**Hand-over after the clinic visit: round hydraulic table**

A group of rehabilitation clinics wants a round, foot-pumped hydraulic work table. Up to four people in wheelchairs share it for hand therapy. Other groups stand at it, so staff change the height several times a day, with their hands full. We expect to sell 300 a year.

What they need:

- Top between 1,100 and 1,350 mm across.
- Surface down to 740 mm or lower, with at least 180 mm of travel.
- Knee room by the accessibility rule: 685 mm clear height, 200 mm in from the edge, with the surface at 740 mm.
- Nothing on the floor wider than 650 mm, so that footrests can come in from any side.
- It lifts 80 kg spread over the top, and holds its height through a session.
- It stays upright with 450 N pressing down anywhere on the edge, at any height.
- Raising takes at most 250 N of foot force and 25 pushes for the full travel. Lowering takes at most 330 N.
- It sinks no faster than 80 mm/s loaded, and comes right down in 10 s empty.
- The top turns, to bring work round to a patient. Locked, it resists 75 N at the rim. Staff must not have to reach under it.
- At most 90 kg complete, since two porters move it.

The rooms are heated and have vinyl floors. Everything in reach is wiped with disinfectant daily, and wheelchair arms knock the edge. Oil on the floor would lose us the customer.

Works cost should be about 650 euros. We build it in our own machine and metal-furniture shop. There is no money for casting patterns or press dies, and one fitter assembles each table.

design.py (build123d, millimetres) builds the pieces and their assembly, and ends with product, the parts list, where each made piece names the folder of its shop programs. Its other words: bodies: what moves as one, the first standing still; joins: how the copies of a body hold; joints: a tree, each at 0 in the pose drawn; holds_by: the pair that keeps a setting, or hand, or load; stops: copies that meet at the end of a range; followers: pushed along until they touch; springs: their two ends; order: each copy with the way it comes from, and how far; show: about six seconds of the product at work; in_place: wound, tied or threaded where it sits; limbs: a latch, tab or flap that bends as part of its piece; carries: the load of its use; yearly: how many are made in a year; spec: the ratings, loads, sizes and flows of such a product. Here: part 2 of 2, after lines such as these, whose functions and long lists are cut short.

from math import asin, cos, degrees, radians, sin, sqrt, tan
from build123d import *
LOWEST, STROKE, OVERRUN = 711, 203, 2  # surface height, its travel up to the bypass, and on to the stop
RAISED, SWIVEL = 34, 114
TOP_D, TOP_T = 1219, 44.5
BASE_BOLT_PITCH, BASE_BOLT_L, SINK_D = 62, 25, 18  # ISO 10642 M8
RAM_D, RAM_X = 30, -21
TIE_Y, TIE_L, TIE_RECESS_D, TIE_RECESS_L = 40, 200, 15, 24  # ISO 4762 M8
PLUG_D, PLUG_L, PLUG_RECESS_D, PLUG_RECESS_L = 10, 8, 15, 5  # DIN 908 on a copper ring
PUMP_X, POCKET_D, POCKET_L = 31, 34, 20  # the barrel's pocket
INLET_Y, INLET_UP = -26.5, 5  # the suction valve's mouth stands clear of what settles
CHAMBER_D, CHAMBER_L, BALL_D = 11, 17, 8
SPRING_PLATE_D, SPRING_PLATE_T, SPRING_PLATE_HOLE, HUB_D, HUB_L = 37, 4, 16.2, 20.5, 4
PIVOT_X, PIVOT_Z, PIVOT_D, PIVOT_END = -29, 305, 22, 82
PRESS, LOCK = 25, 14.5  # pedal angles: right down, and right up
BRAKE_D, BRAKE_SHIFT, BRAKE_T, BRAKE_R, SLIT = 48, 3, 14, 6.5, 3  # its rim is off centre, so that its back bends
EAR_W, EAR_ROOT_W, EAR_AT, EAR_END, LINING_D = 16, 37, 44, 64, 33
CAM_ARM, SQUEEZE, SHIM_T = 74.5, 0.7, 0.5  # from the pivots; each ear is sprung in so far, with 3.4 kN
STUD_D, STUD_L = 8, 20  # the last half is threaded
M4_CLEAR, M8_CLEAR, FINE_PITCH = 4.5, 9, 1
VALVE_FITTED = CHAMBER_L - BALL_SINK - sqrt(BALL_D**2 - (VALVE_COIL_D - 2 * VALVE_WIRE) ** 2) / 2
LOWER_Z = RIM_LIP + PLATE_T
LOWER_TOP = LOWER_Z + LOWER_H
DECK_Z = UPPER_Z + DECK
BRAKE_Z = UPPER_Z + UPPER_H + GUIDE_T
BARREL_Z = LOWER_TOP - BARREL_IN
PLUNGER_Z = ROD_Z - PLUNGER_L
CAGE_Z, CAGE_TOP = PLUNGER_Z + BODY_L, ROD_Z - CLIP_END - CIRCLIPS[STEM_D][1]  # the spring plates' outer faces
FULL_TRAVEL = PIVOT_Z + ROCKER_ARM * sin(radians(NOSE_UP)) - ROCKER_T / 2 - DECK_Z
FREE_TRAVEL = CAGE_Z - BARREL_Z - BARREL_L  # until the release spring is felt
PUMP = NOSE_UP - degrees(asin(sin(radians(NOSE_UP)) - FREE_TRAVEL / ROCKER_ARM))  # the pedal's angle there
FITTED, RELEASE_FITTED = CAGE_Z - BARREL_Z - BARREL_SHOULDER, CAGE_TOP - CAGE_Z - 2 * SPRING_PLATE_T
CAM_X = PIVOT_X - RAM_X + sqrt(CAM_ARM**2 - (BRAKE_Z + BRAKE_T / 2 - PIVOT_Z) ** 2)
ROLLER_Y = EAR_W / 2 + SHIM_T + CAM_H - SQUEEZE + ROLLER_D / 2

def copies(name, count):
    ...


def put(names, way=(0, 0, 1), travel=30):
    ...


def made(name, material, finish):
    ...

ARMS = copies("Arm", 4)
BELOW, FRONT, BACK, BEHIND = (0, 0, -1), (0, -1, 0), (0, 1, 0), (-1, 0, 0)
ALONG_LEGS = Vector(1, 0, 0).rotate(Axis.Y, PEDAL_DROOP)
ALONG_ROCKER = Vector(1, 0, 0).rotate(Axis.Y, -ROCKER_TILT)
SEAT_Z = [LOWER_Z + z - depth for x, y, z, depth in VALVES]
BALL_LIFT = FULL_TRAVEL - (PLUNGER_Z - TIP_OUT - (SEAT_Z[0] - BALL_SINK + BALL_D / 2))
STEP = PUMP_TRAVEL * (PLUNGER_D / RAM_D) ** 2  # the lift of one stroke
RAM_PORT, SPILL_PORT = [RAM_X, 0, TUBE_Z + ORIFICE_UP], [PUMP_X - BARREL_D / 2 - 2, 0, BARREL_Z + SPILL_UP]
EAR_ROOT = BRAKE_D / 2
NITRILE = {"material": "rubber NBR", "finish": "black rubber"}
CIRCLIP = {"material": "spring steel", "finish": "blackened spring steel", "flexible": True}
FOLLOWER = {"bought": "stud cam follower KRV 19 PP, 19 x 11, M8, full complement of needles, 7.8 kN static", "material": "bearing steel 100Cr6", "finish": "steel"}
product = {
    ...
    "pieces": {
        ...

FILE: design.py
        **made("Cam pin", "bearing steel 100Cr6", "steel"),
        **made("Brake collar", "alloy steel 42CrMo4", "blackened steel"),
        **made("Brake lining", "phosphor bronze", "bronze"),
        "Rim ring": {"bought": "rubber U-channel edge trim, 9.5 mm grip, joined to a ring", "material": "rubber EPDM", "finish": "black rubber", "grams": 450},

        "Roller stud": {**FOLLOWER, "grams": 14, "threads": [{"male": True, "d": STUD_D, "pitch": 1.25, "from": [0, 0, -STUD_L / 2], "to": [0, 0, -STUD_L]}]},
        "Roller": {**FOLLOWER, "grams": 17},
        "Shim": {"bought": "shim ring 8 x 14 x 0.5, steel, DIN 988", "material": "steel DC01", "finish": "steel", "grams": 0.4},
        "Valve ball": {"bought": "BALL 8"},
        "Plunger tip": {"bought": "slotted spring pin ISO 8752 3 x 30, heavy duty, 6.32 kN", "material": "spring steel", "finish": "oiled spring steel", "grams": 1},
        "Column O-ring": {"bought": "ORING 104x3", **NITRILE},
        "Tube O-ring": {"bought": "ORING 43x2", **NITRILE},
        "Ram seal": {"bought": "hydraulic rod seal 30 x 41 x 4.2, ISO 7425-2, hard polyurethane slipper ring on a nitrile O-ring", "material": "TPU", "finish": "black rubber", "grams": 3},
        "Top seal": {"bought": "ORING 29.5x2.5", **NITRILE},
        "Rod seal": {"bought": "ORING 9.5x2.5", **NITRILE},
        "Guide bush": {"bought": "flanged composite bush 30 x 34 x 16, flange 42", "material": "mild steel strip with sintered bronze and PTFE lining", "finish": "tin-plated steel", "grams": 30},
        "Bush": {"bought": "sintered bronze bush 10 x 14 x 10", "material": "sintered bronze SINT-A50, oil-soaked", "finish": "bronze", "grams": 5},
        "Ram circlip": {"bought": "shaft circlip DIN 471 28 x 1.5, groove 26.6 x 1.6", **CIRCLIP, "grams": 2.9},
        "Stem circlip": {"bought": "shaft circlip DIN 471 16 x 1, groove 15.2 x 1.1", **CIRCLIP, "grams": 0.7},
        "Rod circlip": {"bought": "shaft circlip DIN 471 10 x 1, groove 9.6 x 1.1", **CIRCLIP, "grams": 0.4},
        "Plug": {"bought": "screw plug DIN908 M10x1, steel, hexagon socket 5", "material": "mild steel S235", "finish": "zinc steel", "grams": 7.3,
                 "threads": [{"male": True, "d": PLUG_D, "pitch": FINE_PITCH, "from": [0, 0, -1], "to": [0, 0, -PLUG_L]}]},
        "Plug ring": {"bought": "flat sealing ring DIN 7603 10 x 13.5 x 1, copper, for M10", "material": "copper, annealed", "finish": "copper", "grams": 0.6},
        "Breather": {"bought": "flush breather plug M10x1 with a sintered filter, hexagon socket 5", "material": "brass", "finish": "brass", "grams": 3.5,
                     "threads": [{"male": True, "d": PLUG_D, "pitch": FINE_PITCH, "from": [0, 0, 0], "to": [0, 0, -PLUG_L]}]},
        "Copper ring": {"bought": "flat sealing ring DIN 7603 8 x 12 x 1, copper, for M8", "material": "copper, annealed", "finish": "copper", "grams": 0.5},
        "Roll pin": {"bought": "slotted spring pin ISO 8752 6 x 40, heavy duty, 26.04 kN", "material": "spring steel", "finish": "oiled spring steel", "grams": 5.3},
        "Coach screw": {"bought": "coach screw DIN 571 8 x 40", "material": "mild steel S235", "finish": "zinc steel", "grams": 17,
                        "threads": [{"male": True, "d": 8, "pitch": -3.6, "from": [0, 0, -7], "to": [0, 0, -40]}]},
        "Top washer": {"bought": "large or penny washer ISO7093 M8, 24 x 2, zinc steel", "material": "mild steel", "finish": "zinc steel", "grams": 6.2},
        "Tie bolt": {"bought": f"ISO4762 M8x{TIE_L}"},
        "Base bolt": {"bought": f"ISO10642 M8x{BASE_BOLT_L}"},
        "Anchor screw": {"bought": "shoulder screw 8 x 30, M6, ISO 7379, 12.9", "material": "alloy steel 12.9", "finish": "blackened steel", "grams": 19,
                         "threads": [{"male": True, "d": 6, "pitch": 1, "from": [0, 0, -2.6], "to": [0, 0, -11]}]},
        "Cover screw": {"bought": "ISO7380 M4x8"},
        "Safety bolt": {"bought": "ISO7380 M8x20"},
        "Safety washer": {"bought": "ISO7089 M8"},

        "Pedal screw": {"bought": "cone-point set screw ISO 4027 M6 x 8, 45H", "material": "alloy steel 45H", "finish": "blackened steel", "grams": 1.1,
                        "threads": [{"male": True, "d": 6, "pitch": 1, "from": [0, 0, 0], "to": [0, 0, -5.75]}]},
        "Rocker screw": {"bought": "ISO4026 M5x6"},
    },
    "bodies": {
        "pedestal": [],
        "table": ["Ram-1", "Guide ring-1", "Ram circlip-1", "Ram foot-1", "Roll pin-1", "Socket-1", "Safety washer-1", "Safety bolt-1", *ARMS,
                  "Top plate-1", "Top-1", *copies("Top washer", 8), *copies("Coach screw", 8)],
        "lever": ["Pedal-1", "Rocker-1", *copies("Pivot", 2), *copies("Roller stud", 2), *copies("Pedal screw", 2), *copies("Rocker screw", 2)],
        "near roller": ["Roller-1"],
        "far roller": ["Roller-2"],
        "push rod": ["Piston rod-1", "Rod circlip-1"],
        "piston": ["Plunger-1", "Plunger tip-1", "Spring plate-2", "Release spring-1", "Stem circlip-1"],
        "stop plate": ["Spring plate-1"],
        "delivery ball": ["Valve ball-1"],
        "suction ball": ["Valve ball-2"],
    },

    "joins": [
        *[[arm, other, "weld"] for arm in ARMS for other in ("Socket-1", "Top plate-1")],  # MIG fillets, with the socket on a taper mandrel
        ["Barrel-1", "Lower block-1", "press"],  # with retaining compound, which seals it
        *[[piece, "Upper block-1", "press"] for piece in ("Guide bush-1", *copies("Bush", 4))],
        *[[pin, "Brake collar-1", "press"] for pin in copies("Cam pin", 2)],
        ["Brake lining-1", "Brake collar-1", "glue"],  # bonded with oil-proof epoxy
        ["Plunger tip-1", "Plunger-1", "press"],
        ["Ram foot-1", "Ram-1", "press"],
        ["Roll pin-1", "Ram-1", "press"],
        ["Rim ring-1", "Base plate-1", "press"],  # its own stretch holds it on, and its upper lip holds the shell down
    ],
    "joints": [
        {"name": "lift", "type": "turn-slide", "on": "pedestal", "moves": "table", "at": [RAM_X, 0, PIVOT_Z], "axis": [0, 0, 1],
         "range": [-RAISED, STROKE + OVERRUN - RAISED], "holds_by": "load"},  # it stands on oil that the delivery ball shuts in, and the brake holds its turn
        {"name": "pedal", "type": "hinge", "on": "pedestal", "moves": "lever", "at": [PIVOT_X, 0, PIVOT_Z], "axis": [0, 1, 0], "range": [-LOCK, PRESS],
         "holds_by": ["Roller-1", "Cam pin-1"]},  # lifted, it stays past centre; from 0 down, the return spring brings it back
        *[{"name": name, "type": "hinge", "on": "lever", "moves": name, "at": [PIVOT_X, s * ROLLER_Y, PIVOT_Z], "axis": list(ALONG_ROCKER)}
          for name, s in (("near roller", -1), ("far roller", 1))],
        {"name": "rod", "type": "slide", "on": "pedestal", "moves": "push rod", "at": [PUMP_X, 0, DECK_Z], "axis": [0, 0, 1], "range": [-FULL_TRAVEL, 0]},
        {"name": "plunger", "type": "slide", "on": "pedestal", "moves": "piston", "at": [PUMP_X, 0, PLUNGER_Z], "axis": [0, 0, 1], "range": [-FULL_TRAVEL, 0]},
        {"name": "release", "type": "slide", "on": "piston", "moves": "stop plate", "at": [PUMP_X, 0, CAGE_Z], "axis": [0, 0, 1], "range": [0, FULL_TRAVEL - FREE_TRAVEL]},
        {"name": "delivery", "type": "slide", "on": "pedestal", "moves": "delivery ball", "at": [PUMP_X, 0, LOWER_Z], "axis": [0, 0, 1], "range": [-BALL_LIFT, 0]},
        {"name": "suction", "type": "slide", "on": "pedestal", "moves": "suction ball", "at": [PUMP_X, INLET_Y, LOWER_Z], "axis": [0, 0, 1],
         "range": [-BALL_LIFT, 0], "holds_by": "load"},  # it has no stop: the oil lifts it against its spring, by about 1 mm
    ],
    "stops": [
        {"joint": "lift.slide", "at": -RAISED, "between": ["Ram foot-1", "Lower block-1"]},
        {"joint": "lift.slide", "at": STROKE + OVERRUN - RAISED, "between": ["Guide ring-1", "Upper block-1"]},
        {"joint": "pedal", "at": PRESS, "between": ["Rocker-1", "Upper block-1"]},
        {"joint": "pedal", "at": -LOCK, "between": ["Rocker-1", "near ear"]},
        {"joint": "release", "at": 0, "between": ["Spring plate-1", "Plunger-1"]},
    ],
    "limbs": [
        {"name": name, "of": "Brake collar-1", "box": [[EAR_ROOT, min(0, s * BRAKE_D), -BRAKE_T], [EAR_END + 1, max(0, s * BRAKE_D), BRAKE_T]],
         "at": [RAM_X + EAR_ROOT, s * EAR_W / 2, BRAKE_Z + BRAKE_T / 2], "axis": [0, 0, -s], "range": [0, degrees(SQUEEZE / (CAM_X - EAR_ROOT)) + 0.1], "with": [f"Cam pin-{n}", f"Shim-{n}"]}
        for name, s, n in (("near ear", -1, 1), ("far ear", 1, 2))],
    "followers": [
        {"joint": "rod", "between": ["Piston rod-1", "Rocker-1"], "toward": 1},
        {"joint": "plunger", "between": ["Plunger-1", "Piston rod-1"], "toward": 1},
        {"joint": "release", "between": ["Spring plate-1", "Barrel-1"], "toward": -1},
        {"joint": "delivery", "between": ["Valve ball-1", "Plunger tip-1"], "toward": 1},  # the oil also opens it on each pumping stroke
        {"joint": "near ear", "between": ["Cam pin-1", "Roller-1"], "toward": -1},
        {"joint": "far ear", "between": ["Cam pin-2", "Roller-2"], "toward": -1},
    ],
    "springs": [
        {"copy": "Return spring-1", "from": ["pedestal", [PUMP_X, 0, CAGE_Z - FITTED]], "to": ["stop plate", [PUMP_X, 0, CAGE_Z]]},
        {"copy": "Release spring-1", "from": ["stop plate", [PUMP_X, 0, CAGE_Z + SPRING_PLATE_T]], "to": ["piston", [PUMP_X, 0, CAGE_TOP - SPRING_PLATE_T]]},
        *[{"copy": spring, "from": ["pedestal", [PUMP_X, y, z - CHAMBER_L]], "to": [body, [PUMP_X, y, z - CHAMBER_L + VALVE_FITTED]]}
          for spring, body, y, z in zip(copies("Valve spring", 2), ("delivery ball", "suction ball"), (0, INLET_Y), SEAT_Z)],
    ],
    "order": [
        put("Base plate-1"),
        put("Lower block-1"),
        put(copies("Base bolt", 4), BELOW),
        put("Plug ring-1", (1, 0, 0)),
        put("Plug-1", (1, 0, 0)),
        put("Base shell-1", travel=70),
        {"put": ["Rim ring-1"], "in_place": "wound"},  # a closed ring, stretched over the rim
        put(copies("Valve spring", 2), travel=60),
        put(copies("Valve ball", 2), travel=50),
        put(copies("Valve seat", 2), travel=40),  # with thread sealant; both come out again past the barrel
        put("Barrel-1"),
        put("Column O-ring-1", travel=90),
        {"group": "tube", "steps": [put("Pressure tube-1"), put("Tube O-ring-1", BELOW, 60), put("Tube O-ring-2")]},
        put("@tube", travel=60),
        put("Return spring-1", travel=60),
        {"group": "plunger", "steps": [put("Plunger-1"), put("Plunger tip-1", BELOW), put("Spring plate-1", travel=80), put("Release spring-1", travel=80),
                                       put("Spring plate-2"), put("Stem circlip-1")]},  # under a bench press
        put("@plunger", travel=180),
        put("Reservoir tube-1", travel=200),
        {"group": "head", "steps": [
            put("Upper block-1"),
            put("Ram seal-1", BELOW),
            put("Column O-ring-2", BELOW, 50),
            put("Top seal-1"),
            put("Guide bush-1"),
            put("Bush-1", travel=90),
            put("Rod seal-1", travel=80),
            put("Bush-2", travel=80),
            put("Bush-3", FRONT, 50),
            put("Bush-4", BACK, 50),
            {"group": "rod", "steps": [put("Piston rod-1"), put("Rod circlip-1", BELOW)]},
            put("@rod", BELOW, 100),
            {"group": "ram", "steps": [put("Ram-1"), put("Guide ring-1", BELOW), put("Ram circlip-1", BELOW), put("Ram foot-1", BELOW)]},
            put("@ram", BELOW, 270)]},
        put("@head", travel=230),
        put(copies("Copper ring", 2), travel=80),
        put(copies("Tie bolt", 2), travel=300),
        put("Breather-1", travel=70),  # after 0.85 l of filtered oil, ISO 32; a full lift bleeds the air through the bypass
        {"group": "rocker", "steps": [put("Rocker-1"), *[put([f"Roller stud-{n}", f"Roller-{n}"], ALONG_ROCKER) for n in (1, 2)]]},  # with thread locker
        put("@rocker", ALONG_ROCKER, 110),
        put("Pivot-1", FRONT, 50),
        put("Pivot-2", BACK, 50),
        put(copies("Rocker screw", 2), -ALONG_LEGS),  # with thread locker
        {"group": "brake", "steps": [put("Brake collar-1"), put("Brake lining-1"), put("Shim-1", FRONT), put("Shim-2", BACK),
                                     put("Cam pin-1", FRONT), put("Cam pin-2", BACK)]},  # shims are picked so that a lift of about 80 N locks it
        put("@brake", travel=150),
        put("Anchor screw-1", travel=150),  # with thread locker
        put("Cover-1", travel=210),
        put("Cover screw-1", BEHIND),
        put("Pedal-1", ALONG_LEGS, 130),
        put("Pedal screw-1", FRONT),  # both with thread locker
        put("Pedal screw-2", BACK),
        put("Roll pin-1", Vector(0, 1, 0).rotate(Axis.Z, SWIVEL), 50),
        {"group": "bracket", "steps": [put("Socket-1"), put(ARMS, BELOW, 80), put("Top plate-1")]},
        put("@bracket", travel=60),
        put("Safety washer-1"),
        put("Safety bolt-1"),  # it draws the taper tight, with thread locker
        put("Top-1"),
        put(copies("Top washer", 8), BELOW, 300),
        put(copies("Coach screw", 8), BELOW, 300),  # only snug in the slots
    ],
    "show": [
        *[move for n in range(1, 9) for move in ({"move": {"pedal": PUMP, "lift.slide": n * STEP}, "seconds": 0.3},
                                                 {"move": {"pedal": 0, "suction": -BALL_LIFT}, "seconds": 0.2}, {"move": {"suction": 0}, "seconds": 0.05})],
        {"move": {"lift.turn": 45}, "seconds": 0.6},
        {"move": {"pedal": PRESS, "lift.slide": 9 * STEP}, "seconds": 0.4},
        {"move": {"lift.slide": -RAISED}, "seconds": 1.5},
        {"move": {"pedal": -LOCK}, "seconds": 0.6},
    ],
    "carries": [{"on": ["Top-1"], "newtons": 1000}],  # spread over the top; the rating is 136 kg with the 48 kg of top, bracket and ram
    "spec": {
        "size": [TOP_D, TOP_D, LOWEST + RAISED],
        "work": [{"drive": "pedal", "by": "foot", "out": "plunger", "travel": FULL_TRAVEL, "newtons": 720}],  # 19 bar, which lifts 136 kg on the ram, until the barrel spills
        "loads": [{"joint": "pedal", "newtons": 400}, {"in": "Pressure tube-1", "bar": 30},
                  {"on": "Top-1", "newtons": 450, "way": [0, 0, -1], "at": [RAM_X - TOP_D / 2 + 10, 0, LOWEST + RAISED]}],
        # lowering, through the orifice and the spill hole; pumping; refilling
        "flows": [{"of": "oil", "bar": 20, "in": RAM_PORT, "out": SPILL_PORT,
                   "open": {"pedal": PRESS, "rod": -FULL_TRAVEL, "plunger": -FULL_TRAVEL, "release": FULL_TRAVEL - FREE_TRAVEL, "delivery": -BALL_LIFT}, "shut": {"pedal": 0}, "bore": 1},
                  {"of": "oil", "bar": 20, "in": [PUMP_X, 5, BARREL_Z], "out": RAM_PORT,
                   "open": {"delivery": -BALL_LIFT}, "shut": {"delivery": 0}, "bore": 1},
                  {"of": "oil", "bar": 1, "in": [PUMP_X, INLET_Y, LOWER_TOP + INLET_UP - 1], "out": [PUMP_X, 5, BARREL_Z],
                   "open": {"suction": -BALL_LIFT}, "shut": {"suction": 0}, "bore": 2}],
    },
}
